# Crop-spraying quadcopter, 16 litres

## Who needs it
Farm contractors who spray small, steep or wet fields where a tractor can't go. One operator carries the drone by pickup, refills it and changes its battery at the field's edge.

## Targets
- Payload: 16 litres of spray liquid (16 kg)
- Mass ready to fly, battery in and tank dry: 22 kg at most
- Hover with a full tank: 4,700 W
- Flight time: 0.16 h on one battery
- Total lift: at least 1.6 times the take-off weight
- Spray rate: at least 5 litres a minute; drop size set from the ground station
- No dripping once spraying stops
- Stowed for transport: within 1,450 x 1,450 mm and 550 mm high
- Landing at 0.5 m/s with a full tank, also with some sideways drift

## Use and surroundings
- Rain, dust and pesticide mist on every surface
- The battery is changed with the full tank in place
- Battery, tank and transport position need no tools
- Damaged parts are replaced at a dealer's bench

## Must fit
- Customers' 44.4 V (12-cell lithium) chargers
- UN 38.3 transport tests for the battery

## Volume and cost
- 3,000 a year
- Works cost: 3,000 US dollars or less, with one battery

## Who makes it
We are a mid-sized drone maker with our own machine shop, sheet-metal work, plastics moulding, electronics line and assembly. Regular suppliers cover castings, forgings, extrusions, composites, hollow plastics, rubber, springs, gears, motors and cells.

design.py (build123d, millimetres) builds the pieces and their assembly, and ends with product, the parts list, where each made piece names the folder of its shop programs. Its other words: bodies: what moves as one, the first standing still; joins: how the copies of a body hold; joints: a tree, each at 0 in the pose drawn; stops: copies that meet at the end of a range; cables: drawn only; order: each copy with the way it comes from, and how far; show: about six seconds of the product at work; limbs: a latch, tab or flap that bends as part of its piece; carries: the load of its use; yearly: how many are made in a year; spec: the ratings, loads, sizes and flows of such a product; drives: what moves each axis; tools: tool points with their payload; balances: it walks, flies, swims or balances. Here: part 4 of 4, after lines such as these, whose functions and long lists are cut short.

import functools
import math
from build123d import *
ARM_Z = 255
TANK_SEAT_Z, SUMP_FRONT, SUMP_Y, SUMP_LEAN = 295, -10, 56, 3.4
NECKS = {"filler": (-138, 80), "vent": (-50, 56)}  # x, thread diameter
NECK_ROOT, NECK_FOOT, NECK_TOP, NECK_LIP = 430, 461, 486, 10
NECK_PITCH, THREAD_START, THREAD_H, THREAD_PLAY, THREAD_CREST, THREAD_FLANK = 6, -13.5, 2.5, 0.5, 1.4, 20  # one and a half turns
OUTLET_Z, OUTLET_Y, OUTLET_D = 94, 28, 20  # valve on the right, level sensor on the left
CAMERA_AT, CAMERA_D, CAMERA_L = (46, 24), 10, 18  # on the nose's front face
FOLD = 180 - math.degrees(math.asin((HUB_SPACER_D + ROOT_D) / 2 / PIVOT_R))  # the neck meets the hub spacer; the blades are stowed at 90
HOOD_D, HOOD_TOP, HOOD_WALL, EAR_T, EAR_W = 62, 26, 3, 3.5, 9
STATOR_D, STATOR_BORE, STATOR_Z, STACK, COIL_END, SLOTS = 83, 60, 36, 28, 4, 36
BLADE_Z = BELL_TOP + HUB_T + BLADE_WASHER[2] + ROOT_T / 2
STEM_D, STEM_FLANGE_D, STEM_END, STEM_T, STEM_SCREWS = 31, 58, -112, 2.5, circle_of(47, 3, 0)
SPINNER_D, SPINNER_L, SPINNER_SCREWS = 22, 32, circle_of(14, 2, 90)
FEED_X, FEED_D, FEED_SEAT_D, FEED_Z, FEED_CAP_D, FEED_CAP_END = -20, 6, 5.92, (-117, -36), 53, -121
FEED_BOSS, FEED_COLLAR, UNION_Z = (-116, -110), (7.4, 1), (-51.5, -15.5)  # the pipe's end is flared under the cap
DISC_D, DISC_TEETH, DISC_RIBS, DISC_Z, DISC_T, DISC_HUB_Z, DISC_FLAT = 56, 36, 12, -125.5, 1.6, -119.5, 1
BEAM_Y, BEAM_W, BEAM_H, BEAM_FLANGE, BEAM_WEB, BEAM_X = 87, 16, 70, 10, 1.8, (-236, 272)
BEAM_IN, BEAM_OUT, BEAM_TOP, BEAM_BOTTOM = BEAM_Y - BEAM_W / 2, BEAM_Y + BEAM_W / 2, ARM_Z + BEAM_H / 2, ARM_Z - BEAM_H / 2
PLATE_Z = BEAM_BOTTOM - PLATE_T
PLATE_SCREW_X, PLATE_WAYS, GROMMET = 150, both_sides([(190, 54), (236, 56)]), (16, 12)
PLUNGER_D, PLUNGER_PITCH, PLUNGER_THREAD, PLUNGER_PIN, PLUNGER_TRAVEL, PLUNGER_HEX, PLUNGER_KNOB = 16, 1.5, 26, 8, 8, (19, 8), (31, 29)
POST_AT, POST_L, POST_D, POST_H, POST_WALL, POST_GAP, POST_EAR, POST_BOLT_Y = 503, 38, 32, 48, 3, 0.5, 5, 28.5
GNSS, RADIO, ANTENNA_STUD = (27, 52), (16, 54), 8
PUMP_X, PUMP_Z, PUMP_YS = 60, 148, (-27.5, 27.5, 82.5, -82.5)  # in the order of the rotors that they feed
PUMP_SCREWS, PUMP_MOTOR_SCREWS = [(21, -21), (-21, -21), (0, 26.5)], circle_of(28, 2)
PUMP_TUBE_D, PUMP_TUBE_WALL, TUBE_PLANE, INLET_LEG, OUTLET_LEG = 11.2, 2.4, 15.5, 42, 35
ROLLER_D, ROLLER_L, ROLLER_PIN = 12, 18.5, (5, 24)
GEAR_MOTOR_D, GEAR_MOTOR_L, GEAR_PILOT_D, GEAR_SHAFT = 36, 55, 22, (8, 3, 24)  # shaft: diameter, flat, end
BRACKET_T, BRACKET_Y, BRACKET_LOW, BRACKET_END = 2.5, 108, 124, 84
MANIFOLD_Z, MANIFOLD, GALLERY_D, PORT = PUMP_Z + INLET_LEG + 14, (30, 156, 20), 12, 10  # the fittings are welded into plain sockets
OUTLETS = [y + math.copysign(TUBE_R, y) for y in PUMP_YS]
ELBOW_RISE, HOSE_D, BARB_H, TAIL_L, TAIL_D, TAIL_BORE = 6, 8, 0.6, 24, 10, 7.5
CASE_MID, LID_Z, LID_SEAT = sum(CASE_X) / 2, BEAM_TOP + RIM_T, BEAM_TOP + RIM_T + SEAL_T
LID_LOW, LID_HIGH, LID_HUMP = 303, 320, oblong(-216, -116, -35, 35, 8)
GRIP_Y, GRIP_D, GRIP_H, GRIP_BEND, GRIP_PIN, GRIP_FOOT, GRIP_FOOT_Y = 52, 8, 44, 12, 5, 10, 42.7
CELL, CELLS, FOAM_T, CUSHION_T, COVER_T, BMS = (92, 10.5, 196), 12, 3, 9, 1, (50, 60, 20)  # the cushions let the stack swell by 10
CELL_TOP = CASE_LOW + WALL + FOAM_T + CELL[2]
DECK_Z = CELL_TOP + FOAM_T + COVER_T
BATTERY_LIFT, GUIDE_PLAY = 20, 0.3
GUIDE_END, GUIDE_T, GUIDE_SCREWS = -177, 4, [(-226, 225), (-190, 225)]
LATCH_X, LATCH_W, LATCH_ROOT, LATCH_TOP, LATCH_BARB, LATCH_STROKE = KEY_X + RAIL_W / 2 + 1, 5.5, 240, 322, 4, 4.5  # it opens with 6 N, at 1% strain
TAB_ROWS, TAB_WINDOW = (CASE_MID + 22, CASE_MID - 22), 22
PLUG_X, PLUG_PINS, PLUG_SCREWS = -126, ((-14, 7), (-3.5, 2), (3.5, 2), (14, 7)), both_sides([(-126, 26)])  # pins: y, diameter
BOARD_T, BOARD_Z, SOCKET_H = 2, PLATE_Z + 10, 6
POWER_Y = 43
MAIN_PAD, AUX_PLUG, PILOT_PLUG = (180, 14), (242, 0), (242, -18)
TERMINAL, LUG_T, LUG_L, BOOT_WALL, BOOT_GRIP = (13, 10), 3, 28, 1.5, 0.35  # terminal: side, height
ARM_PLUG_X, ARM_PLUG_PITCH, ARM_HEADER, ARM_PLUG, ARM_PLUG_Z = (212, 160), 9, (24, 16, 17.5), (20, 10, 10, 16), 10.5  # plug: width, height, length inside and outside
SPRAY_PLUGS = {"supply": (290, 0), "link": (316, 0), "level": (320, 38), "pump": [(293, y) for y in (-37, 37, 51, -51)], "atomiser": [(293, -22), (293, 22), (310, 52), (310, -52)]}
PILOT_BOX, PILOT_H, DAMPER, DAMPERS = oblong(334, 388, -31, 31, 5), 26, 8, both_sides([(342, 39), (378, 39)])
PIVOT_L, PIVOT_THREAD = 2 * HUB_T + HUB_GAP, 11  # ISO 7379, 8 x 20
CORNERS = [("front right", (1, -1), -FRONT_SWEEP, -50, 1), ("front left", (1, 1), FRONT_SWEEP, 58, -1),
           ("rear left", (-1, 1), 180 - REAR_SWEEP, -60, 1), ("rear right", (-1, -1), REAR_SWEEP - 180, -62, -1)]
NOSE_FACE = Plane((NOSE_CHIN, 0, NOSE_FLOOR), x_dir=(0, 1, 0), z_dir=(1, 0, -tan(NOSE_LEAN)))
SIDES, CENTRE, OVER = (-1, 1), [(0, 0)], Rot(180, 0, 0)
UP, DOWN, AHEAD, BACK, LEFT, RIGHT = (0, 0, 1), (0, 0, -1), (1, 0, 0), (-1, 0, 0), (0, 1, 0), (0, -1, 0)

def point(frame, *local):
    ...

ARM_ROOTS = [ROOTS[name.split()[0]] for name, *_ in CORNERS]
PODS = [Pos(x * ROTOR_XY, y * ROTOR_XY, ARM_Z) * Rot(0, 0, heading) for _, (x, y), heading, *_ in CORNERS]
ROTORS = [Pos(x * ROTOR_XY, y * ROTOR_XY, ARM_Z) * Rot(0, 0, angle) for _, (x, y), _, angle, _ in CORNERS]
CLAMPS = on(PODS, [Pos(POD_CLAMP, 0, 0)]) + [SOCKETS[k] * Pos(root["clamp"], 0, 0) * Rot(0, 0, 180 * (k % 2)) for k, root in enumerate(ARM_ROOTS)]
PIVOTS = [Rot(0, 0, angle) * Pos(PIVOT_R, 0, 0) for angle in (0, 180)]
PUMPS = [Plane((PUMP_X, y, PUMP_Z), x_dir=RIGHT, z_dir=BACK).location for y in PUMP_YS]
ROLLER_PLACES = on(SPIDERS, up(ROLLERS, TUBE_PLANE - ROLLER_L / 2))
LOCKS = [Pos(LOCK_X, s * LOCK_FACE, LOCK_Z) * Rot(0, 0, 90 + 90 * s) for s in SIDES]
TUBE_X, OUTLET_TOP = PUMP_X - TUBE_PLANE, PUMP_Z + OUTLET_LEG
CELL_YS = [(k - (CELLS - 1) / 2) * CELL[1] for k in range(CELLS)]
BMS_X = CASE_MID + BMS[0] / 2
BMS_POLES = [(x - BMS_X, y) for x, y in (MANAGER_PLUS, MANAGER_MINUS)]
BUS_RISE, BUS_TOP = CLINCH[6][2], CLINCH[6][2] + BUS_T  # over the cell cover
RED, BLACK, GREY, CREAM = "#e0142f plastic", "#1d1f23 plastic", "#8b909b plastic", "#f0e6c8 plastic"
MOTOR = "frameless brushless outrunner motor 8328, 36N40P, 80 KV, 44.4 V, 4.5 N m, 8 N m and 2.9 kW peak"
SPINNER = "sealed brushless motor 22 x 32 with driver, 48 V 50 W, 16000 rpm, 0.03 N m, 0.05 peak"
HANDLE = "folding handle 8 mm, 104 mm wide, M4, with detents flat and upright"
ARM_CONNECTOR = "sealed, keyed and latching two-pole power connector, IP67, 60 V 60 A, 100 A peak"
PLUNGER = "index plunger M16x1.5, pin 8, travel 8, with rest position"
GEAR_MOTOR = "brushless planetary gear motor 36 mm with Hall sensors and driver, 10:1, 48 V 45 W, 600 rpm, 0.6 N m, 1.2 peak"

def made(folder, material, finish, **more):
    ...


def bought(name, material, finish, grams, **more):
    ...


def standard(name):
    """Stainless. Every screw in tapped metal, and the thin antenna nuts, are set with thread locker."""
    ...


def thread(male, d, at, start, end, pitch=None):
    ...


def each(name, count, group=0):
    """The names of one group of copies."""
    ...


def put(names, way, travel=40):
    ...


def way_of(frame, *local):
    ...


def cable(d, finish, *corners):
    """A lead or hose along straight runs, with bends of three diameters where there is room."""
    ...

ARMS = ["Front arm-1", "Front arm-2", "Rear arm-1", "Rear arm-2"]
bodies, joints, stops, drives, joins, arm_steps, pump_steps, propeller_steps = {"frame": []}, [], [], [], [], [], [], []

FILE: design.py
for k, (corner, _, _, _, sense) in enumerate(CORNERS):
    n, pod, socket = k + 1, PODS[k], f"{corner.capitalize()} socket-1"
    rotor, atomiser, pump = f"{corner} rotor", f"{corner} atomiser", f"{corner} pump"
    outer, inner, plates, carriers = (each(name, 2, k) for name in ("Bearing outer ring", "Bearing inner ring", "Hub plate", "Roller carrier"))
    blades, washers = each("Anticlockwise blade" if sense > 0 else "Clockwise blade", 2, k // 2), each("Blade washer", 4, k)
    springs, pivots, pins, rollers = each("Pivot spring washer", 2, k), each("Pivot screw", 2, k), each("Roller pin", 3, k), each("Pump roller", 3, k)
    dowels, seats, nuts = (each(name, 2, k) for name in ("Hub dowel", "Pivot washer", "Pivot nut"))
    outlet = f"Outlet elbow-{n}" if k < 2 else f"Outlet reducer-{n - 2}"
    bodies[rotor] = [*(f"{name}-{n}" for name in ("Bell", "Magnet ring", "Rotor shaft", "Shaft retainer", "Retainer screw", "Bearing spacer", "Hub spacer")),
                     *inner, *plates, *washers, *springs, *pivots, *dowels, *seats, *nuts, *each("Hub screw", 4, k)]
    bodies[atomiser] = [f"Atomiser shaft-{n}", f"Atomiser disc-{n}", f"Disc nut-{n}"]
    bodies[pump] = [f"Pump shaft-{n}", *carriers, *pins]
    joints += [{"name": rotor, "type": "hinge", "on": "frame", "moves": rotor, "at": point(pod, 0, 0, STATOR_Z), "axis": UP},
               {"name": atomiser, "type": "hinge", "on": "frame", "moves": atomiser, "at": point(pod, 0, 0, STEM_END), "axis": UP},
               {"name": pump, "type": "hinge", "on": "frame", "moves": pump, "at": point(PUMPS[k], 0, 0, 0), "axis": AHEAD if PUMP_YS[k] > 0 else BACK}]
    drives += [{"joint": rotor, "by": [f"Stator core-{n}", f"Magnet ring-{n}"], "rated": 4.5, "peak": 8, "speed": 3150 * 6},
               {"joint": atomiser, "by": [f"Atomiser motor-{n}", f"Atomiser shaft-{n}"], "rated": 0.03, "peak": 0.05, "speed": 16000 * 6},
               {"joint": pump, "by": [f"Pump motor-{n}", f"Pump shaft-{n}"], "rated": 0.6, "peak": 1.2, "speed": 600 * 6}]
    for j, blade in enumerate(blades):
        name = f"{corner} blade {j + 1}"
        bodies[name] = [blade]
        joints.append({"name": name, "type": "hinge", "on": rotor, "moves": name, "at": point(ROTORS[k] * PIVOTS[j], 0, 0, BLADE_Z), "axis": UP,
                       "range": [-FOLD, FOLD], "holds_by": [washers[2 * j + 1], blade]})
        stops += [{"joint": name, "at": s * FOLD, "between": [blade, f"Hub spacer-{n}"]} for s in SIDES]
    for j, roller in enumerate(rollers):
        name = f"{pump} roller {j + 1}"
        bodies[name] = [roller]
        joints.append({"name": name, "type": "hinge", "on": pump, "moves": name, "at": point(ROLLER_PLACES[3 * k + j], 0, 0, ROLLER_L / 2), "axis": AHEAD})
    joins += [[f"Stator core-{n}", f"Stator carrier-{n}", "glue"], *([f"Magnet ring-{n}", f"Bell-{n}", join] for join in ("press", "glue")), [f"Rotor shaft-{n}", f"Bell-{n}", "press"],
              [outer[0], f"Stator carrier-{n}", "press"], *([dowel, f"Hub spacer-{n}", "press"] for dowel in dowels), [f"Feed dish-{n}", f"Feed cap-{n}", "snap"],
              [f"Motor mount-{n}", ARMS[k], "clamp"], [socket, ARMS[k], "clamp"], [f"Feed pipe-{n}", f"Feed cap-{n}", "press"], [f"Feed pipe-{n}", f"Feed cap-{n}", "stake"],
              *([pin, carrier, "press"] for pin in pins for carrier in carriers), [f"Inlet barb-{n}", f"Pump tube-{n}", "press"], [outlet, f"Pump tube-{n}", "press"],
              *([clip, f"Pump tube-{n}", "crimp"] for clip in each("Hose clip", 2, k)), [f"Inlet barb-{n}", "Manifold-1", "weld"],
              [f"Hose union-{n}", f"Feed pipe-{n}", "press"]]  # the union's collet grips the pipe
    outward, inward = way_of(pod, 1, 0, 0), way_of(pod, -1, 0, 0)
    arm_steps += [
        {"group": f"bell {n}", "steps": [put(f"Bell-{n}", UP), put(f"Rotor shaft-{n}", UP, 70), put(f"Magnet ring-{n}", DOWN, 60)]},
        {"group": atomiser, "steps": [
            put(f"Lower pod shell-{n}", UP), put(f"Atomiser stem-{n}", DOWN), put(each("Stem screw", 3, k), DOWN, 80),
            put([f"Atomiser motor-{n}", f"Atomiser shaft-{n}"], UP, 140), put(f"Feed cap-{n}", DOWN), put(each("Atomiser screw", 2, k), DOWN),
            put(f"Feed pipe-{n}", DOWN, 90), put(f"Hose union-{n}", UP, 60), put(f"Feed dish-{n}", DOWN), put(f"Atomiser disc-{n}", DOWN), put(f"Disc nut-{n}", DOWN)]},
        {"group": f"arm {n}", "steps": [
            put(f"Stator carrier-{n}", UP), put([outer[0], inner[0]], DOWN), put(f"Bearing spacer-{n}", UP), put(f"Preload washer-{n}", UP), put([outer[1], inner[1]], UP),
            put(f"Motor mount-{n}", DOWN), put(each("Motor screw", 4, k), UP, 60), put(ARMS[k], inward, 70), put(f"Pin screw-{n}", UP, 60),
            put(f"Pinch screw-{n}", way_of(CLAMPS[k], 0, 1, 0)), put([f"Stator core-{n}", f"Stator winding-{n}"], UP, 50), put(f"Upper pod shell-{n}", UP, 80),
            put(f"@bell {n}", UP, 60), put(f"Shaft retainer-{n}", DOWN, 70), put(f"Retainer screw-{n}", DOWN, 80),
            put(f"Speed controller-{n}", DOWN), put(each("Controller screw", 2, k), DOWN), put(f"@{atomiser}", DOWN), put(each("Shell screw", 4, k), DOWN, 70),
            put(f"Bumper-{n}", outward, 50), put(f"Bumper screw-{n}", outward)]},
        put(f"@arm {n}", outward, 80), put(f"Pin screw-{n + 4}", UP), put(f"Pinch screw-{n + 4}", way_of(CLAMPS[k + 4], 0, 1, 0), 24)]
    pump_steps += [
        put([f"Pump motor-{n}", f"Pump shaft-{n}"], AHEAD, 80), put(f"Pump housing-{n}", BACK), put(each("Pump motor screw", 2, k), BACK),
        {"group": f"rollers {n}", "steps": [put(carriers[0], BACK), put(pins, BACK), put(rollers, BACK), put(carriers[1], BACK)]}, put(f"@rollers {n}", BACK),
        {"group": f"tube {n}", "steps": [put(f"Pump tube-{n}", UP), put(each("Hose clip", 2, k), UP), put(outlet, UP)]}, put(f"@tube {n}", BACK, 50),
        put(f"Pump cover-{n}", BACK), put(each("Pump cover screw", 3, k), BACK)]
    propeller_steps += [  # built upside down on its pivot screws from two blades that weigh the same within 0.2 g, and balanced as a unit
        {"group": f"propeller {n}", "steps": [put(plates[1], DOWN), put(pivots, UP), *(put(names, DOWN) for names in (
            springs, washers[1::2], blades, washers[::2], f"Hub spacer-{n}", dowels, plates[0], seats, nuts))]},
        put(f"@propeller {n}", UP), put(each("Hub screw", 4, k), UP)]

frame_steps, gear_steps, post_steps = [put(each("Cross member", 3), UP)], [], []
for k, (side, out, inward) in enumerate((("right", RIGHT, LEFT), ("left", LEFT, RIGHT))):
    n = k + 1
    trims = [f"Rear edge trim-{n}", f"Front edge trim-{n}", f"Window liner-{n}"]
    joins += [[trim, f"Side beam-{n}", "glue"] for trim in trims]
    bodies[f"{side} tank lock"] = [f"Plunger pin-{n}"]
    joints.append({"name": f"{side} tank lock", "type": "slide", "on": "frame", "moves": f"{side} tank lock", "at": point(LOCKS[k], 0, 0, 0), "axis": out,
                   "range": [0, PLUNGER_TRAVEL], "holds_by": [f"Plunger body-{n}", f"Plunger pin-{n}"]})
    frame_steps += [
        {"group": f"{side} beam", "steps": [
            put(f"Side beam-{n}", out), {"put": trims, "in_place": "wound"},  # open strips, pushed on bit by bit round the window's edge
            put(f"{side.capitalize()} battery guide-1", inward), put(each("Guide screw", 2, k), inward), put(f"Tank pad-{n}", UP),
            put(f"Lock block-{n}", DOWN), put(each("Lock screw", 2, k), DOWN), put([f"Plunger body-{n}", f"Plunger pin-{n}"], out)]},
        *(put(names, out) for names in (f"@{side} beam", f"Tower plate-{n}", each("Frame screw", 6, k), each("Tower screw", 2, k),
                                        [f"Front {side} socket-1", f"Rear {side} socket-1"])), put(each("Socket bolt", 8, k), out, 20), put(f"Hose grommet-{n}", DOWN, 20)]
    gear_steps += [put(f"{side.capitalize()} leg bracket-1", DOWN), put(each("Bracket screw", 2, k), DOWN), put([f"Front {side} leg-1", f"Rear {side} leg-1"], out),
                   put(each("Front leg bolt", 3, k) + each("Leg bolt", 3, k), out, 60), put(each("Leg nut", 3, k), inward, 12),
                   {"group": f"{side} rail", "steps": [put(f"Skid rail-{n}", UP), *(put(plug, way, 60) for plug, way in zip(each("Rail plug", 2, k), (BACK, AHEAD)))]},
                   put(f"@{side} rail", inward), put(each("Rail bolt", 4, k), out), put(each("Rail nut", 4, k), inward)]
    for half, nut, antenna, way, under in zip(each("Antenna post", 2, k), each("Antenna nut", 2, k), ("Satellite antenna", "Radio antenna"), (UP, DOWN), (DOWN, UP)):
        post_steps += [{"group": f"{antenna} {n}", "steps": [put(half, way), put(f"{antenna}-{n}", way), put(nut, under, 60)]}, put(f"@{antenna} {n}", way)]
        joins.append([half, f"Rear arm-{n}", "clamp"])
    post_steps += [put(each("Post bolt", 2, k), UP), put(each("Post nut", 2, k), DOWN)]
    joins += [[f"Hose grommet-{n}", f"Rear {side} socket-1", "press"], [f"Tank pad-{n}", f"Side beam-{n}", "glue"],
              ["Tank-1", f"Tank pad-{n}", "rests"]]  # the humps and lips of the pads locate the tank, and the two plungers hold it down
cap_steps = []
for neck, (x, _) in NECKS.items():
    name, lid, seal, plug = f"{neck} cap", f"{neck.capitalize()} cap-1", f"{neck.capitalize()} gasket-1", ["Vent plug-1"] * (neck == "vent")
    bodies[name] = [lid, seal, *plug]
    joins += [[piece, lid, "press"] for piece in (seal, *plug)]
    joints.append({"name": name, "type": "screw", "on": "frame", "moves": name, "at": [x, 0, NECK_TOP], "axis": UP, "pitch": NECK_PITCH, "range": [0, 900],
                   "comes_out": True, "holds_by": [seal, "Tank-1"]})
    cap_steps += [{"group": name, "steps": [put(lid, UP), put(seal, DOWN), *(put(piece, UP) for piece in plug)]},
                  {**put(f"@{name}", UP, 24), "lead": NECK_PITCH, "at": [x, 0, NECK_TOP]}]
cells = each("Cell", CELLS)
joins += [*([name, "Nose plate-1", "press"] for name in each("Standoff", 10) + each("Clinch nut", 6)),  # self-clinching
          *([name, "Pump bracket-1", "press"] for name in each("Pump bracket nut", 4)),
          ["Hose coupling-1", "Tank valve-1", "press"],  # it seals on an O-ring and is held by the valve's thumb latch
          *([name, "Manifold-1", "weld"] for name in (*each("Port plug", 2), "Suction elbow-1")), *([name, "Tank-1", "press"] for name in each("Tank grommet", 2)),
          ["Tank valve-1", "Tank grommet-1", "press"], ["Level sensor-1", "Tank grommet-2", "press"], ["Cell pad-1", "Battery case-1", "glue"],
          *([cell, pad, "glue"] for cell in cells for pad in each("Cell pad", 2)), *([name, "Cell cover-1", "glue"] for name in ("Cell pad-2", "Battery manager-1")),
          ["Cell cushion-1", cells[0], "glue"], ["Cell cushion-2", cells[-1], "glue"], ["Battery gasket-1", "Battery case-1", "glue"], ["Battery case-1", "Right battery guide-1", "snap"],
          ["Battery breather-1", "Battery case-1", "press"],
          *([name, "Power board-1", "solder"] for name in each("Main terminal", 2) + each("Arm header", 4)), *([f"Terminal boot-{n}", f"Main terminal-{n}", "press"] for n in (1, 2)),
          *([f"{name} potting-1", f"{name} {piece}-1", "glue"] for name in ("Power", "Spray") for piece in ("tray", "board")), ["Camera-1", "Nose-1", "glue"]]
# The tabs are laser welded from above along their ends, over their whole width. Each busbar is held while its screw is tightened to 5 N m.
links, busbars = each("Cell link", CELLS - 1), ["Plus busbar-1", "Minus busbar-1"]
series = [busbars[0], *links, busbars[1]]
joins += [[bar, cell, "weld"] for k, cell in enumerate(cells) for bar in series[k:k + 2]]
joins += [[nut, bar, "press"] for nut, bar in zip(each("Busbar nut", 2), busbars)]
bodies["battery handle"] = ["Battery handle-1"]
joints.append({"name": "battery handle", "type": "hinge", "on": "frame", "moves": "battery handle", "at": [CASE_MID, 0, LID_LOW + GRIP_FOOT], "axis": LEFT, "range": [0, 90],
               "holds_by": ["Handle foot-1", "Battery handle-1"]})
limbs = [{"name": "battery latch", "of": "Right battery guide-1", "at": [LATCH_X + LATCH_W / 2, -BEAM_IN, LATCH_ROOT + 2], "axis": LEFT, "range": [0, 5],
          "box": [[LATCH_X - LATCH_BARB - 0.5, -BEAM_IN - 1, LATCH_ROOT + 2], [LATCH_X + LATCH_W + 1, GUIDE_T - BEAM_IN + 1, LATCH_TOP + 1]]}]

order = [
    *frame_steps, put("Battery socket-1", AHEAD), put(each("Battery socket screw", 2), AHEAD), put(each("Battery socket nut", 2), BACK),
    put(each("Frame grommet", 3), AHEAD), put(each("Blind grommet", 3), BACK),
    {"group": "power module", "steps": [put("Power board-1", UP), put(each("Main terminal", 2) + each("Arm header", 4), UP), put("Power tray-1", DOWN),
                                        {"put": ["Power potting-1"], "in_place": "poured"}]},
    {"group": "spray module", "steps": [put("Spray board-1", UP), put("Spray tray-1", DOWN), {"put": ["Spray potting-1"], "in_place": "poured"}]},
    {"group": "avionics", "steps": [
        put("Nose plate-1", UP), put(each("Standoff", 10), DOWN), put(each("Clinch nut", 6), UP), put(each("Plate grommet", 4), UP), put("Terrain radar-1", DOWN),
        put(each("Radar screw", 2), DOWN), put("@power module", UP), put("@spray module", UP), put(each("Board screw", 10), UP), put(each("Damper", 4), UP),
        put(each("Damper nut", 4), DOWN), put("Flight controller-1", UP), put(each("Damper screw", 4), UP)]},
    put("@avionics", DOWN, 80), put(each("Plate screw", 2), DOWN), put("Nose-1", DOWN, 90), put(each("Nose screw", 4), DOWN), put("Camera-1", NOSE_FACE.z_dir), *gear_steps,
    {"group": "pumps", "steps": [
        put("Pump bracket-1", UP), put(each("Pump bracket nut", 4), BACK), *pump_steps,
        {"group": "manifold", "steps": [put("Manifold-1", UP), put(each("Inlet barb", 4), DOWN), put("Suction elbow-1", BACK), put("Port plug-1", RIGHT), put("Port plug-2", LEFT)]},
        put("@manifold", UP), put(each("Manifold screw", 2), AHEAD)]},
    put(each("Pump cleat", 2), DOWN), put(each("Cleat screw", 4), DOWN), put("@pumps", DOWN, 60), put(each("Pump bracket screw", 4), AHEAD), *arm_steps, *post_steps,

    put(each("Main lug", 2), UP), put(each("Lug screw", 2), UP), put(each("Terminal boot", 2), UP), put(each("Arm plug", 2), RIGHT, 12), put(each("Arm plug", 2, 1), LEFT, 12),
    put("Saddle-1", UP, 90), put(each("Saddle screw", 4), UP), put("Canopy-1", UP, 150), put(each("Canopy screw", 4), DOWN, 130),
    *propeller_steps,
    {"group": "lid", "steps": [put("Battery lid-1", UP), put(["Battery handle-1", *each("Handle foot", 2)], UP), put(each("Handle screw", 2), DOWN)]},
    {"group": "battery", "steps": [
        put("Battery case-1", UP), put("Cell pad-1", UP, 220),
        {"group": "cells", "steps": [
            *(put(cell, LEFT) for cell in cells), put(links, UP),
            {"group": "plus busbar", "steps": [put("Plus busbar-1", UP), put("Busbar nut-1", DOWN)]}, put("@plus busbar", UP),
            {"group": "minus busbar", "steps": [put("Minus busbar-1", UP), put("Busbar nut-2", DOWN)]}, put("@minus busbar", UP),
            put("Cell pad-2", LEFT, 140), put("Cell cover-1", AHEAD, 100), put("Cell cushion-1", RIGHT), put("Cell cushion-2", LEFT)]},
        put("@cells", UP, 220), put("Battery manager-1", UP), put("Battery fuse-1", UP), put(each("Busbar lock washer", 3), UP), put(each("Busbar screw", 3), UP), put("Button seal-1", UP),
        put("Battery breather-1", DOWN), put("Battery gasket-1", UP), put("Battery plug-1", UP), put(each("Plug screw", 2), DOWN), put("@lid", UP), put(each("Battery screw", 4), DOWN)]},
    {"group": "tank", "steps": [put("Tank-1", UP), put(each("Tank grommet", 2), AHEAD), put(["Tank valve-1", "Level sensor-1"], AHEAD)]},
    {**put("@tank", UP, 330), "aside": {pin: [0, s * PLUNGER_TRAVEL, 0] for pin, s in zip(each("Plunger pin", 2), SIDES)}}, put("Hose coupling-1", AHEAD, 16), *cap_steps,
    {"put": ["@battery"], "path": [[0, 0, BATTERY_LIFT + 1], [-170, 0, 0]]},
]

# Rails and what they feed
#   44.4 V, 105 A in hover, 165 A at the rotors' rated torque, 275 A peak: cells (360 A) > copper links and busbars 20 x 2 > 300 A fuse > battery manager (200 A, 300 A peak)
#   > plug and socket > two 25 mm2 leads > bolted lugs on the power board. In flight the manager only warns, by CAN; it cuts off on the ground.
#   44.4 V, 65 A peak each: power board > sealed 100 A plug > two 6 mm2 leads in each arm > 80 A speed controller > three 4 mm2 leads > stator. No brakes or encoders.
#   44.4 V, 0.3 A: power board > a 2 A fuse and cable of its own > flight controller. Its second input is fed through the link cable, behind a 1 A fuse on the spray board.
#   44.4 V, 10 A, 18 A peak: power board > 20 A fuse > spray board > a 3 A fuse and a cable for each pump motor and atomiser motor (supply, return, speed).
#   A pump's fourth core sets its direction: the socket ties it low for the right pumps and high for the left ones, whose tubes are mirrored.
#   Each speed line is pulled low, so that no motor starts by itself, and each kind of lead has a socket with its own number of ways.
#   The flight controller reaches the spray board, each speed controller, the battery and the radar by a CAN cable, and the camera and the
#   four antennas by coaxial leads; it gives radar and camera their 5 V. 3.3 V, 0.1 A from the spray board feeds its processor and the level sensor.
#   There is no stop button: the motors are disarmed by radio or by timeout, and the battery's button cuts everything.
#   The small leads end in sealed, latching plugs that fit the boards' keyed sockets, and hoses go over their tails; both are drawn only to the mouth
PLUS, MINUS, SHEATH, HOSE = "red silicone", "black silicone", "black rubber", "#d9dcd6 plastic"
BOARD_TOP, PLUG_TOP, PILOT_BACK, UNDER_PLATE = BOARD_Z + BOARD_T, BOARD_Z + BOARD_T + SOCKET_H, PILOT_BOX[0][0], PLATE_Z - 16
cables = []
for k, (corner, (front, s), *_) in enumerate(CORNERS):
    pod, root = functools.partial(point, PODS[k]), ARM_ROOTS[k]

    def in_arm(y, z, reach):
        """Where a lead that runs at (y, z) in the arm is that far from the middle of the frame."""
        return pod((reach - abs(pod(0, y, z)[1])) / math.sin(math.radians(root["sweep"])), y, z)

    for x in (0, 6, 12):
        cables.append(cable(4, MINUS, pod(x, 34, -10), pod(x, 47, -10), pod(x, 47, 10), pod(x, 36, 22), pod(x, 36, STATOR_Z - COIL_END)))
    for lead in SIDES:
        x, y, z, lane = ARM_PLUG_X[front < 0] + lead * ARM_PLUG_PITCH / 2, -8 * s * lead, BOARD_TOP + ARM_PLUG_Z, BEAM_Y + 2.7 * lead
        way = [in_arm(y, -8, BEAM_IN + 1)] if front > 0 else [in_arm(y, -8, lane), (x, s * lane, ARM_Z - 11)]
        cables.append(cable(5, PLUS if lead != s else MINUS, pod(-8, y, -8), *way, (x, s * (POWER_Y + ARM_PLUG[3] + 6), z), (x, s * (POWER_Y + ARM_PLUG[3]), z)))
    plug = SPRAY_PLUGS["atomiser"][k]
    if front > 0:
        signal = [in_arm(-10 * s, 3, 40), (216, s * 7.5, ARM_Z + 2), (296, s * 7.5, ARM_Z + 2), (322, s * 13, ARM_Z - 6), (PILOT_BACK, s * 13, ARM_Z - 6)]
        spinner = [in_arm(10 * s, 3, 52), (186, s * 26, ARM_Z + 3), (212, s * 7, ARM_Z - 3), (273, s * 7, ARM_Z - 3), (*plug, ARM_Z + 8), (*plug, PLUG_TOP)]
    else:
        signal, spinner = ([in_arm(y * s, 3, lane), (166, s * lane, ARM_Z + 3), (186, s * lane, ARM_Z - 16), (250, s * lane, ARM_Z - 16), (268, s * lane, ARM_Z - 4), (286, s * lane, ARM_Z + end)]
                           for y, lane, end in ((-10, BEAM_Y + 2.7, -4), (10, BEAM_Y - 2.7, 0)))
        signal += [(316, s * 19, ARM_Z - 4), (PILOT_BACK, s * 19, ARM_Z - 6)]
        spinner += [(*plug, ARM_Z + 6), (*plug, PLUG_TOP)]
    cables += [cable(3.5, SHEATH, pod(-8, -15 * s, -4), pod(-15, -15 * s, -4), pod(-30, -10 * s, 3), *signal),
               cable(3.5, SHEATH, pod(0, 0, STEM_END + STEM_T + SPINNER_L), pod(0, 0, -46), pod(-14, 14 * s, -26), pod(-14, 14 * s, 3), pod(-34, 10 * s, 3), *spinner)]
    hose = [pod(FEED_X, 0, UNION_Z[1] - 2), pod(FEED_X, 0, 5)]
    if front > 0:
        (x, y), z = PLATE_WAYS[0], OUTLET_TOP + ELBOW_RISE
        hose += [(x, s * y, ARM_Z + 5), (x, s * y, z), (120, OUTLETS[k], z), (TUBE_X + 22, OUTLETS[k], z)]
    else:
        drain = -root["span"] - root["drain"]
        hose += [pod(drain, 0, 5), pod(drain, 0, -31), (TUBE_X, OUTLETS[k], OUTLET_TOP + 20), (TUBE_X, OUTLETS[k], OUTLET_TOP + 12)]
        for way, lane in ((1, BEAM_Y + 2.7), (-1, BEAM_Y - 2.7)):
            cables.append(cable(2, SHEATH, pod(-POST_AT, 0, way * (POST_H - 9)), pod(-POST_AT, 0, way * 12), pod(-POST_AT - 60, 8, way * 12.5), in_arm(8, way * 12.5, BEAM_Y + 2 + 4 * way),
                                (128, s * lane, ARM_Z + way * 21), (288, s * lane, ARM_Z + way * 21), (290, s * 72, ARM_Z + 5 + way * 4), (318, s * 25, ARM_Z + way * 2),
                                (PILOT_BACK, s * 25, ARM_Z - 7 + way * 3)))
    cables.append(cable(HOSE_D, HOSE, *hose))
    (x, y), plug, lane = PLATE_WAYS[2], SPRAY_PLUGS["pump"][k], -2.2 * front
    cables.append(cable(3.5, SHEATH, (PUMP_X + BRACKET_T + GEAR_MOTOR_L, PUMP_YS[k], PUMP_Z + 8), (130, PUMP_YS[k], PUMP_Z + 8), (134, s * (54 - 14 * front), UNDER_PLATE),
                        (205, s * (54 - 14 * front), UNDER_PLATE), (x, s * (y + lane), UNDER_PLATE), (x, s * (y + lane), ARM_Z), (274, s * (y + lane), ARM_Z), (*plug, ARM_Z + 4), (*plug, PLUG_TOP)))
for s, colour in zip(SIDES, (PLUS, MINUS)):
    (x, y), z, lug = MAIN_PAD, ARM_Z + 10, BOARD_TOP + TERMINAL[1] + LUG_T
    cables += [cable(9, colour, (PLUG_X + 4, s * 21, z), (PLUG_X + 4, s * BEAM_Y, z), (x, s * BEAM_Y, z), (x, s * (y + LUG_L + 8), lug), (x, s * (y + LUG_L), lug)),
               cable(9, colour, (BMS_X + BMS[0] / 2 - 2, s * 14, LID_SEAT + 6), (PLUG_X - 6.5, s * 14, LID_SEAT + 6))]
cables.append(cable(3, SHEATH, (BMS_X + BMS[0] / 2 - 2, 0, LID_SEAT + 6), (PLUG_X - 6.5, 0, LID_SEAT + 6)))  # CAN
RIBBON_X, RIBBON_Y, RIBBON_Z = BMS_X + 15, CELL_YS[-1] + 1.5, DECK_Z + 3  # outside the minus busbar
(x, y), valve_x, tail_y = PLATE_WAYS[2], PUMP_X - MANIFOLD[0] - 10, -OUTLET_Y - TAIL_L
cables += [
    cable(TAIL_D + 4, SHEATH, (valve_x, tail_y, OUTLET_Z), (valve_x, tail_y - 46, OUTLET_Z), (valve_x, tail_y - 46, MANIFOLD_Z), (valve_x, tail_y, MANIFOLD_Z)),  # suction hose, with slack
    cable(2, SHEATH, (TAB_ROWS[1], RIBBON_Y, CELL_TOP), (TAB_ROWS[1], RIBBON_Y, RIBBON_Z), (RIBBON_X, RIBBON_Y, RIBBON_Z), (RIBBON_X, BMS[1] / 2, RIBBON_Z)),  # balance and thermistor ribbon, which branches to every cell
    cable(5.5, SHEATH, (*AUX_PLUG, PLUG_TOP), (*AUX_PLUG, ARM_Z + 7.5), (*SPRAY_PLUGS["supply"], ARM_Z + 7.5), (*SPRAY_PLUGS["supply"], PLUG_TOP)),
    cable(3.5, SHEATH, (*SPRAY_PLUGS["link"], PLUG_TOP), (*SPRAY_PLUGS["link"], ARM_Z + 14), (PILOT_BACK + 4, 0, ARM_Z + 14), (PILOT_BACK + 4, 0, BEAM_BOTTOM + DAMPER + PILOT_H)),
    cable(3.5, SHEATH, (*PILOT_PLUG, PLUG_TOP), (*PILOT_PLUG, ARM_Z + 16), (258, 0, ARM_Z), (274, 0, ARM_Z - 3), (288, 6, ARM_Z - 5), (PILOT_BACK, 6, ARM_Z - 6)),  # the flight controller's own supply
    cable(2, SHEATH, *(NOSE_FACE.from_local_coords((*CAMERA_AT, -CAMERA_L - back)) for back in (0, 8)), (372, 42, ARM_Z - 12), (372, PILOT_BOX[2][1], ARM_Z - 12)),
    cable(3, SHEATH, (PLUG_X + 4, -21, ARM_Z + 24), (PLUG_X + 4, -32, ARM_Z + 24), (PLUG_X + 13, -50, ARM_Z + 24), (PLUG_X + 13, -62, ARM_Z - 12),
          (PLUG_X + 13, -BEAM_Y - 3, ARM_Z - 12), (-60, -BEAM_Y - 3, ARM_Z - 21),
          (302, -BEAM_Y - 3, ARM_Z - 21), (302, -BEAM_Y, ARM_Z + 22), (312, -6, ARM_Z + 12), (PILOT_BACK, -6, ARM_Z - 6)),
    cable(3, SHEATH, (x - 4, -27, PLATE_Z - 13), (x - 4, -y, PLATE_Z - 13), (x - 4, -y, ARM_Z + 5), (276, -y, ARM_Z + 5), (296, -y - 6, ARM_Z + 15), (352, -y, ARM_Z - 8), (352, -31, ARM_Z - 8)),
    cable(3, SHEATH, (SUMP_FRONT + 14, OUTLET_Y, OUTLET_Z), (valve_x, OUTLET_Y, OUTLET_Z), (valve_x, OUTLET_Y, BRACKET_LOW - 8), (114, y, BRACKET_LOW - 8), (118, y + 8, UNDER_PLATE + 4),
          (205, y + 8, UNDER_PLATE + 4), (x - 4, y, UNDER_PLATE + 4), (x - 4, y, ARM_Z + 5), (276, y, ARM_Z + 5), (298, y - 10, ARM_Z + 13), (*SPRAY_PLUGS["level"], ARM_Z + 10), (*SPRAY_PLUGS["level"], PLUG_TOP)),
]


def running(turns, spraying):
    """Joint values after the rotors, and the pumps, have made so many turns."""
    return {f"{corner} {axis}": 360 * count for corner, *_, sense in CORNERS for axis, count in (("rotor", sense * turns), ("pump", spraying), ("atomiser", 6 * spraying))}


def folded(angle):
    return {f"{corner} blade {j}": way * angle for corner, *_ in CORNERS for j, way in ((1, 1), (2, -1))}


product = {
    "name": "Crop-spraying quadcopter, 16 litres",
    "yearly": 3000,
    "pieces": {
        "Side beam": made("side_beam", "aluminium 6063-T6", "black anodised"),
        "Cross member": made("cross_member", "aluminium 6061-T6", "black anodised"),
        "Rear edge trim": bought("rubber edge trim for a 2 mm panel, 162 long", "rubber EPDM", "black rubber", 1.1),
        "Front edge trim": bought("rubber edge trim for a 2 mm panel, 250 long", "rubber EPDM", "black rubber", 1.7),
        "Window liner": bought("rubber L strip 3 x 3, 186 long", "rubber EPDM", "black rubber", 0.8),
        "Blind grommet": bought("closed rubber grommet for a 25 mm hole, 3 mm panel", "rubber EPDM", "black rubber", 2.1),
        "Frame grommet": bought("rubber grommet for a 25 mm hole, 25 x 21, 3 mm panel", "rubber EPDM", "black rubber", 1.7),
        "Tower plate": made("tower_plate", "aluminium 6061-T6", "black anodised"),
        "Nose plate": made("nose_plate", "aluminium 6061-T6", "black anodised"),
        "Frame screw": standard("ISO4762 M5x30"),
        "Tower screw": standard("ISO7380 M5x12"),
        "Plate screw": standard("ISO7380 M5x10"),
        "Front right socket": made("front_right_socket", "aluminium A380", "black paint"),
        "Front left socket": made("front_left_socket", "aluminium A380", "black paint"),
        "Rear left socket": made("rear_left_socket", "aluminium A380", "black paint"),
        "Rear right socket": made("rear_right_socket", "aluminium A380", "black paint"),
        "Socket bolt": standard("ISO4762 M5x16"),
        "Hose grommet": bought("rubber sleeve grommet 13 x 9", "rubber EPDM", "black rubber", 0.8),
        "Front arm": bought("carbon fibre tube 40 x 37, cut to 503 and drilled", "carbon fibre epoxy", BLACK, 141),
        "Rear arm": bought("carbon fibre tube 40 x 37, cut to 706 and drilled", "carbon fibre epoxy", BLACK, 198),
        "Pinch screw": standard("ISO4762 M4x20"),
        "Pin screw": standard("ISO7380 M5x8"),
        "Right leg bracket": made("right_leg_bracket", "aluminium 6061-T6", "black anodised"),
        "Left leg bracket": made("left_leg_bracket", "aluminium 6061-T6", "black anodised"),
        "Bracket screw": standard("ISO4762 M5x16"),
        "Front right leg": made("front_right_leg", "PA6-GF30", BLACK),
        "Front left leg": made("front_left_leg", "PA6-GF30", BLACK),
        "Rear right leg": made("rear_right_leg", "PA6-GF30", BLACK),
        "Rear left leg": made("rear_left_leg", "PA6-GF30", BLACK),
        "Leg bolt": standard("ISO4762 M5x16"),
        "Front leg bolt": standard("ISO4762 M5x20"),
        "Leg nut": standard("ISO7040 M5"),
        "Skid rail": made("skid_rail", "aluminium 6061-T6", "black anodised"),
        "Rail plug": made("rail_plug", "acetal (POM)", BLACK),
        "Rail bolt": standard("ISO7380 M4x30"),
        "Rail nut": standard("ISO10511 M4"),
        "Motor mount": made("motor_mount", "aluminium A380", "black paint"),
        "Stator carrier": made("stator_carrier", "aluminium 6061-T6", "aluminium"),
        "Motor screw": standard("ISO4762 M5x50"),
        "Stator core": bought(MOTOR, "electrical steel", "dark grey steel", 320),
        "Stator winding": bought(MOTOR, "copper", "copper", 190),
        "Magnet ring": bought(MOTOR, "steel and NdFeB", "blackened steel", 265),
        "Bearing outer ring": {"bought": "BEARING 6002"},
        "Bearing inner ring": {"bought": "BEARING 6002"},
        "Bearing spacer": made("bearing_spacer", "aluminium 6061-T6", "aluminium"),
        "Preload washer": bought("wave spring washer for a 32 mm bearing, 31.6 x 26.4 x 0.4, 50 N", "spring steel", "bright steel", 0.75, flexible=True),
        "Bell": made("bell", "aluminium A380", "#e0142f paint"),
        "Rotor shaft": made("rotor_shaft", "stainless steel 303", "stainless steel"),
        "Shaft retainer": bought("large washer M6, ISO 7093, 6.4 x 18 x 1.6", "stainless steel", "stainless steel", 2.8),
        "Retainer screw": standard("ISO7380 M6x12"),  # it carries the lift, but no torque
        "Hub plate": made("hub_plate", "aluminium 6061-T6", "black anodised"),
        "Hub spacer": made("hub_spacer", "aluminium 6061-T6", "anodised aluminium"),
        "Hub dowel": standard("ISO2338 4x20"),
        "Hub screw": standard("ISO7380 M4x25"),
        "Anticlockwise blade": made("anticlockwise_blade", "PA6-GF30", GREY),
        "Clockwise blade": made("clockwise_blade", "PA6-GF30", GREY),
        "Pivot screw": bought("shoulder screw 8 x 20, M6, ISO 7379, 12.9, zinc flake ISO 10683", "alloy steel 12.9", "zinc flake steel", 15, threads=[thread(True, 6, (0, 0), -2.6, -PIVOT_THREAD)]),
        "Pivot washer": standard("ISO7089 M6"),
        "Pivot nut": standard("ISO7040 M6"),
        "Blade washer": bought("nylon washer M8, 8.4 x 16 x 1.6", "PA6", "white plastic", 0.3),
        "Pivot spring washer": standard("DIN137 M8"),  # 1.6 high when free and 0.8 in place, for 0.5 N m of friction; drawn flat
        "Speed controller": bought("potted FOC speed controller 12S 50 V 80 A, CAN", "aluminium and potting", "black anodised", 105),
        "Controller screw": standard("ISO4762 M3x25"),
        "Upper pod shell": made("upper_pod_shell", "PC-ABS", RED),
        "Lower pod shell": made("lower_pod_shell", "PC-ABS", RED),
        "Shell screw": standard("TAPPING 2.9x16"),
        "Bumper": made("bumper", "PA6", BLACK),
        "Bumper screw": standard("ISO4762 M3x10"),
        "Atomiser stem": made("atomiser_stem", "PA6-GF30", BLACK),
        "Stem screw": standard("TAPPING 2.9x9.5"),
        "Atomiser motor": bought(SPINNER, "steel", "steel", 48, threads=[thread(False, 2.5, p, STEM_END + STEM_T, STEM_END + STEM_T + 6) for p in SPINNER_SCREWS]),
        "Atomiser shaft": bought(SPINNER, "stainless steel", "stainless steel", 3.4, threads=[thread(True, 3, (0, 0), DISC_Z + 1, DISC_Z - 6)]),
        "Feed cap": made("feed_cap", "acetal (POM)", BLACK),
        "Feed dish": made("feed_dish", "acetal (POM)", BLACK),
        "Atomiser screw": standard("ISO7380 M2.5x10"),
        "Feed pipe": made("feed_pipe", "stainless steel 316", "stainless steel", set=True),
        "Hose union": bought("push-in reducing union 8 to 6 mm, FKM seals", "acetal (POM)", BLACK, 5),
        "Atomiser disc": made("atomiser_disc", "acetal (POM)", BLACK),
        "Disc nut": standard("ISO10511 M3"),
        "Antenna post": made("antenna_post", "PA6-GF30", BLACK),
        "Post bolt": standard("ISO4762 M4x16"),
        "Post nut": standard("ISO10511 M4"),
        "Satellite antenna": bought("helical RTK GNSS antenna, M8 stud", "ASA", BLACK, 22, threads=[thread(True, ANTENNA_STUD, (0, 0), 0, -9)]),
        "Radio antenna": bought("stub antenna 2.4 GHz, M8 stud", "ASA", BLACK, 12, threads=[thread(True, ANTENNA_STUD, (0, 0), 0, -9)]),
        "Antenna nut": standard("ISO4035 M8"),
        "Pump bracket": made("pump_bracket", "aluminium 5052-H32", "black anodised"),
        "Pump cleat": made("pump_cleat", "aluminium 6061-T6", "black anodised"),
        "Cleat screw": standard("ISO7380 M5x12"),
        "Pump bracket nut": standard("CLINCH M5"),
        "Pump bracket screw": standard("ISO7380 M5x10"),
        "Pump motor": bought(GEAR_MOTOR, "steel and aluminium", "black paint", 190, threads=[thread(False, 3, p, -BRACKET_T, -BRACKET_T - 7) for p in PUMP_MOTOR_SCREWS]),
        "Pump shaft": bought(GEAR_MOTOR, "stainless steel", "stainless steel", 13),
        "Pump housing": made("pump_housing", "PA6-GF30", BLACK),
        "Pump motor screw": standard("ISO10642 M3x10"),
        "Roller carrier": made("roller_carrier", "acetal (POM)", BLACK),
        "Roller pin": standard("ISO2338 5x24"),  # the floor and the cover also shut it in
        "Pump roller": made("pump_roller", "acetal (POM)", "white plastic"),  # its bore is packed with silicone grease, anew with each new tube
        "Pump tube": bought("peristaltic pump hose 6.4 x 11.2, chemical grade", "TPE", "#e8dcb0 rubber", 9, tube=PUMP_TUBE_D),  # drawn round under the rollers
        "Hose clip": bought("ear clip 11 mm", "stainless steel", "stainless steel", 0.8),
        "Pump cover": made("pump_cover", "PA6-GF30", BLACK),
        "Pump cover screw": standard("TAPPING 2.9x13"),
        "Manifold": made("manifold", "PP", BLACK),
        "Manifold screw": standard("TAPPING 2.9x9.5"),
        "Port plug": bought("socket-weld plug 12 mm, PP", "PP", BLACK, 1.2),
        "Inlet barb": bought("socket-weld hose barb 10 mm, hose 6.4 mm, PP", "PP", BLACK, 1),
        "Outlet elbow": bought("barbed reducing elbow 6.4 to 6 mm, PP", "PP", BLACK, 1.5),
        "Outlet reducer": bought("barbed reducer 6.4 to 6 mm, PP", "PP", BLACK, 1),
        "Suction elbow": bought("socket-weld elbow 10 mm, hose 10 mm, PP", "PP", BLACK, 2.5),
        "Tank": made("tank", "HDPE", CREAM),
        "Tank pad": made("tank_pad", "rubber EPDM", "black rubber"),
        "Lock block": made("lock_block", "aluminium 6061-T6", "black anodised"),
        "Lock screw": standard("ISO4762 M5x35"),
        "Plunger body": bought(PLUNGER, "stainless steel", "blackened steel", 35, threads=[thread(True, PLUNGER_D, (0, 0), -1, -PLUNGER_THREAD, PLUNGER_PITCH)]),
        "Plunger pin": bought(PLUNGER, "stainless steel pin with a PA6 knob", BLACK, 35),
        "Filler cap": made("filler_cap", "PP", CREAM),
        "Vent cap": made("vent_cap", "PP", CREAM),
        "Filler gasket": made("filler_gasket", "foam", "white foam"),
        "Vent gasket": made("vent_gasket", "foam", "white foam"),
        "Vent plug": bought("push-in duckbill vent valve for a 6 mm hole", "rubber FKM", "grey rubber", 0.6),
        "Tank grommet": bought("tank sealing grommet 20 x 15, 2.5 mm wall", "rubber FKM", "black rubber", 2),
        "Tank valve": bought("push-in quick coupling body with shut-off and strainer", "PP", GREY, 10),
        "Hose coupling": bought("quick coupling elbow insert, hose 10 mm", "PP", GREY, 6),
        "Level sensor": bought("hydrostatic level sensor 0 to 5 kPa, 3.3 V, with plug", "PP", BLACK, 12),
        "Right battery guide": made("right_battery_guide", "acetal (POM)", BLACK),
        "Left battery guide": made("left_battery_guide", "acetal (POM)", BLACK),
        "Guide screw": standard("ISO10642 M5x10"),
        "Battery socket": bought("blind-mate battery socket 60 V 200 A, 300 A peak, with male power and CAN contacts", "PA6 and copper", BLACK, 60),
        "Battery socket screw": standard("ISO7380 M4x14"),
        "Battery socket nut": standard("ISO10511 M4"),
        "Battery case": made("battery_case", "PC-ABS V0", BLACK),
        "Battery lid": made("battery_lid", "PC-ABS V0", "#7d8188 plastic"),
        "Battery gasket": made("battery_gasket", "foam", "dark grey foam"),
        "Battery breather": bought("push-in vent with water-repellent membrane, IP67, for a 5 mm hole, 2.5 mm wall", "rubber EPDM", "black rubber", 0.2),
        "Battery screw": standard("TAPPING 2.9x9.5"),
        "Battery handle": bought(HANDLE, "aluminium", "anodised aluminium", 27),
        "Handle foot": bought(HANDLE, "aluminium", "black anodised", 5, threads=[thread(False, 4, (0, 0), 0, 6.5)]),
        "Handle screw": standard("ISO7380 M4x8"),
        "Cell": bought("lithium polymer pouch cell 3.7 V 18 Ah 20 C", "lithium polymer with copper tabs", "aluminium", 400),
        "Cell link": made("cell_link", "copper ETP", "copper"),
        "Cell pad": made("cell_pad", "foam", "dark grey foam"),
        "Cell cushion": made("cell_cushion", "foam", "dark grey foam"),
        "Cell cover": made("cell_cover", "PC V0", BLACK),
        "Battery manager": bought("12S battery management unit 200 A, 300 A peak, CAN, with protection, balancer, thermistor, precharge switch and button", "aluminium and potting", "black anodised", 120,
                                  threads=[thread(False, 6, BMS_POLES[0], BUS_TOP, 0)]),
        "Button seal": {"bought": "ORING 10x1.5", "material": "rubber FKM"},
        "Battery fuse": bought("bolt-down fuse MEGA 58 V 300 A, M6 holes", "PA6 and copper", BLACK, 22),
        "Plus busbar": made("plus_busbar", "copper ETP", "tinned copper"),
        "Minus busbar": made("minus_busbar", "copper ETP", "tinned copper"),
        "Busbar nut": standard("CLINCH M6"),
        "Busbar lock washer": bought("serrated conical spring lock washer for M6, 6.4 x 10 x 1", "stainless spring steel 301", "stainless steel", 0.4),  # drawn pressed flat
        "Busbar screw": standard("ISO7380 M6x8"),
        "Battery plug": bought("blind-mate battery plug 60 V 200 A, 300 A peak, with shrouded female power and CAN contacts", "PA6 and copper", BLACK, 35, threads=[thread(False, 3, (0, y), 0, 7) for x, y in PLUG_SCREWS]),
        "Plug screw": standard("ISO7380 M3x8"),
        "Standoff": standard("STANDOFF M3x5"),
        "Power board": made("power_board", "FR4", "green"),
        "Spray board": made("spray_board", "FR4", "green"),
        "Power tray": made("power_tray", "PC-ABS V0", BLACK),
        "Spray tray": made("spray_tray", "PC-ABS V0", BLACK),
        "Power potting": bought("soft polyurethane potting resin, V0, 54 ml", "polyurethane rubber", "black rubber", 64),
        "Spray potting": bought("soft polyurethane potting resin, V0, 42 ml", "polyurethane rubber", "black rubber", 50),
        "Main terminal": bought("board terminal M6, tinned brass, 300 A", "brass", "tinned brass", 13, threads=[thread(False, 6, (0, 0), TERMINAL[1], 1)]),
        "Main lug": bought("tube cable lug 25 mm2, M6, with sealing sleeve", "copper", "tinned copper", 12),
        "Lug screw": standard("ISO7380 M6x10"),
        "Terminal boot": bought("insulating boot for an M6 terminal", "silicone", "black silicone", 1.8),
        "Arm header": bought(ARM_CONNECTOR, "PA6 and copper", BLACK, 10),
        "Arm plug": bought(ARM_CONNECTOR, "PA6 and copper", BLACK, 10),
        "Board screw": standard("ISO7380 M3x10"),
        "Plate grommet": bought("rubber grommet for a 16 mm hole, 16 x 12, 2 mm panel", "rubber EPDM", "black rubber", 1.3),
        "Damper": bought("rubber damper 8 x 8 M3, stud and tapped hole", "rubber and steel", "black rubber", 1.2, threads=[thread(True, 3, (0, 0), 0, -6), thread(False, 3, (0, 0), DAMPER, DAMPER - 5)]),
        "Damper nut": standard("ISO10511 M3"),
        "Flight controller": bought("sealed flight controller with IMU, dual RTK receiver and radio, two diode-coupled inputs 18 to 60 V 8 W", "aluminium", "anodised aluminium", 150),
        "Damper screw": standard("ISO7380 M3x6"),
        "Terrain radar": bought("24 GHz radar altimeter, CAN, 5 V 1.5 W", "ASA", BLACK, 70),
        "Radar screw": standard("ISO7380 M4x8"),
        "Clinch nut": standard("CLINCH M4"),
        "Nose": made("nose", "PA6-GF30", BLACK),
        "Camera": bought("sealed bullet camera 10 mm, 5 V 1 W", "aluminium", "dark grey paint", 4),
        "Nose screw": standard("ISO7380 M4x6"),
        "Canopy": made("canopy", "PC-ABS", RED),
        "Canopy screw": standard("TAPPING 2.9x13"),
        "Saddle": made("saddle", "PC-ABS", "#2c3138 plastic"),
        "Saddle screw": standard("ISO7380 M5x10"),
    },
    "bodies": bodies,
    "joins": joins,
    "joints": joints,
    "stops": stops,
    "limbs": limbs,
    "drives": drives,
    "cables": cables,
    "order": order,
    "balances": True,  # it flies
    "tools": [{"on": "Tank-1", "at": [0, 0, 330], "payload_kg": 16}],
    "carries": [{"on": ["Tank-1"], "newtons": 157}],
    "show": [{"move": folded(80), "seconds": 0.8}, {"move": folded(0), "seconds": 0.8}, {"move": running(1, 0), "seconds": 1.2},
             {"move": running(8, 3), "seconds": 3.5, "steady": True}],
    "spec": {
        "grams": 22000,
        "size": [None, None, 490],
        "volts": 44.4,
        "watts": 4700,
        "run_hours": 0.16,
        "loads": [{"on": f"Motor mount-{k + 1}", "newtons": 177, "way": UP, "at": point(pod, 0, 0, HOOD_TOP)} for k, pod in enumerate(PODS) if k % 2],  # a front and a rear arm
        "flows": [{"of": "water", "bar": 0.04, "in": [SUMP_FRONT - 30, -OUTLET_Y, OUTLET_Z], "out": [valve_x, tail_y + 2, OUTLET_Z], "bore": 6},
                  {"of": "water", "bar": 0.5, "in": point(PODS[0], FEED_X, 0, FEED_Z[1] - 2), "out": point(PODS[0], FEED_X, 0, FEED_Z[0] + 2), "bore": 3.5}],
    },
}
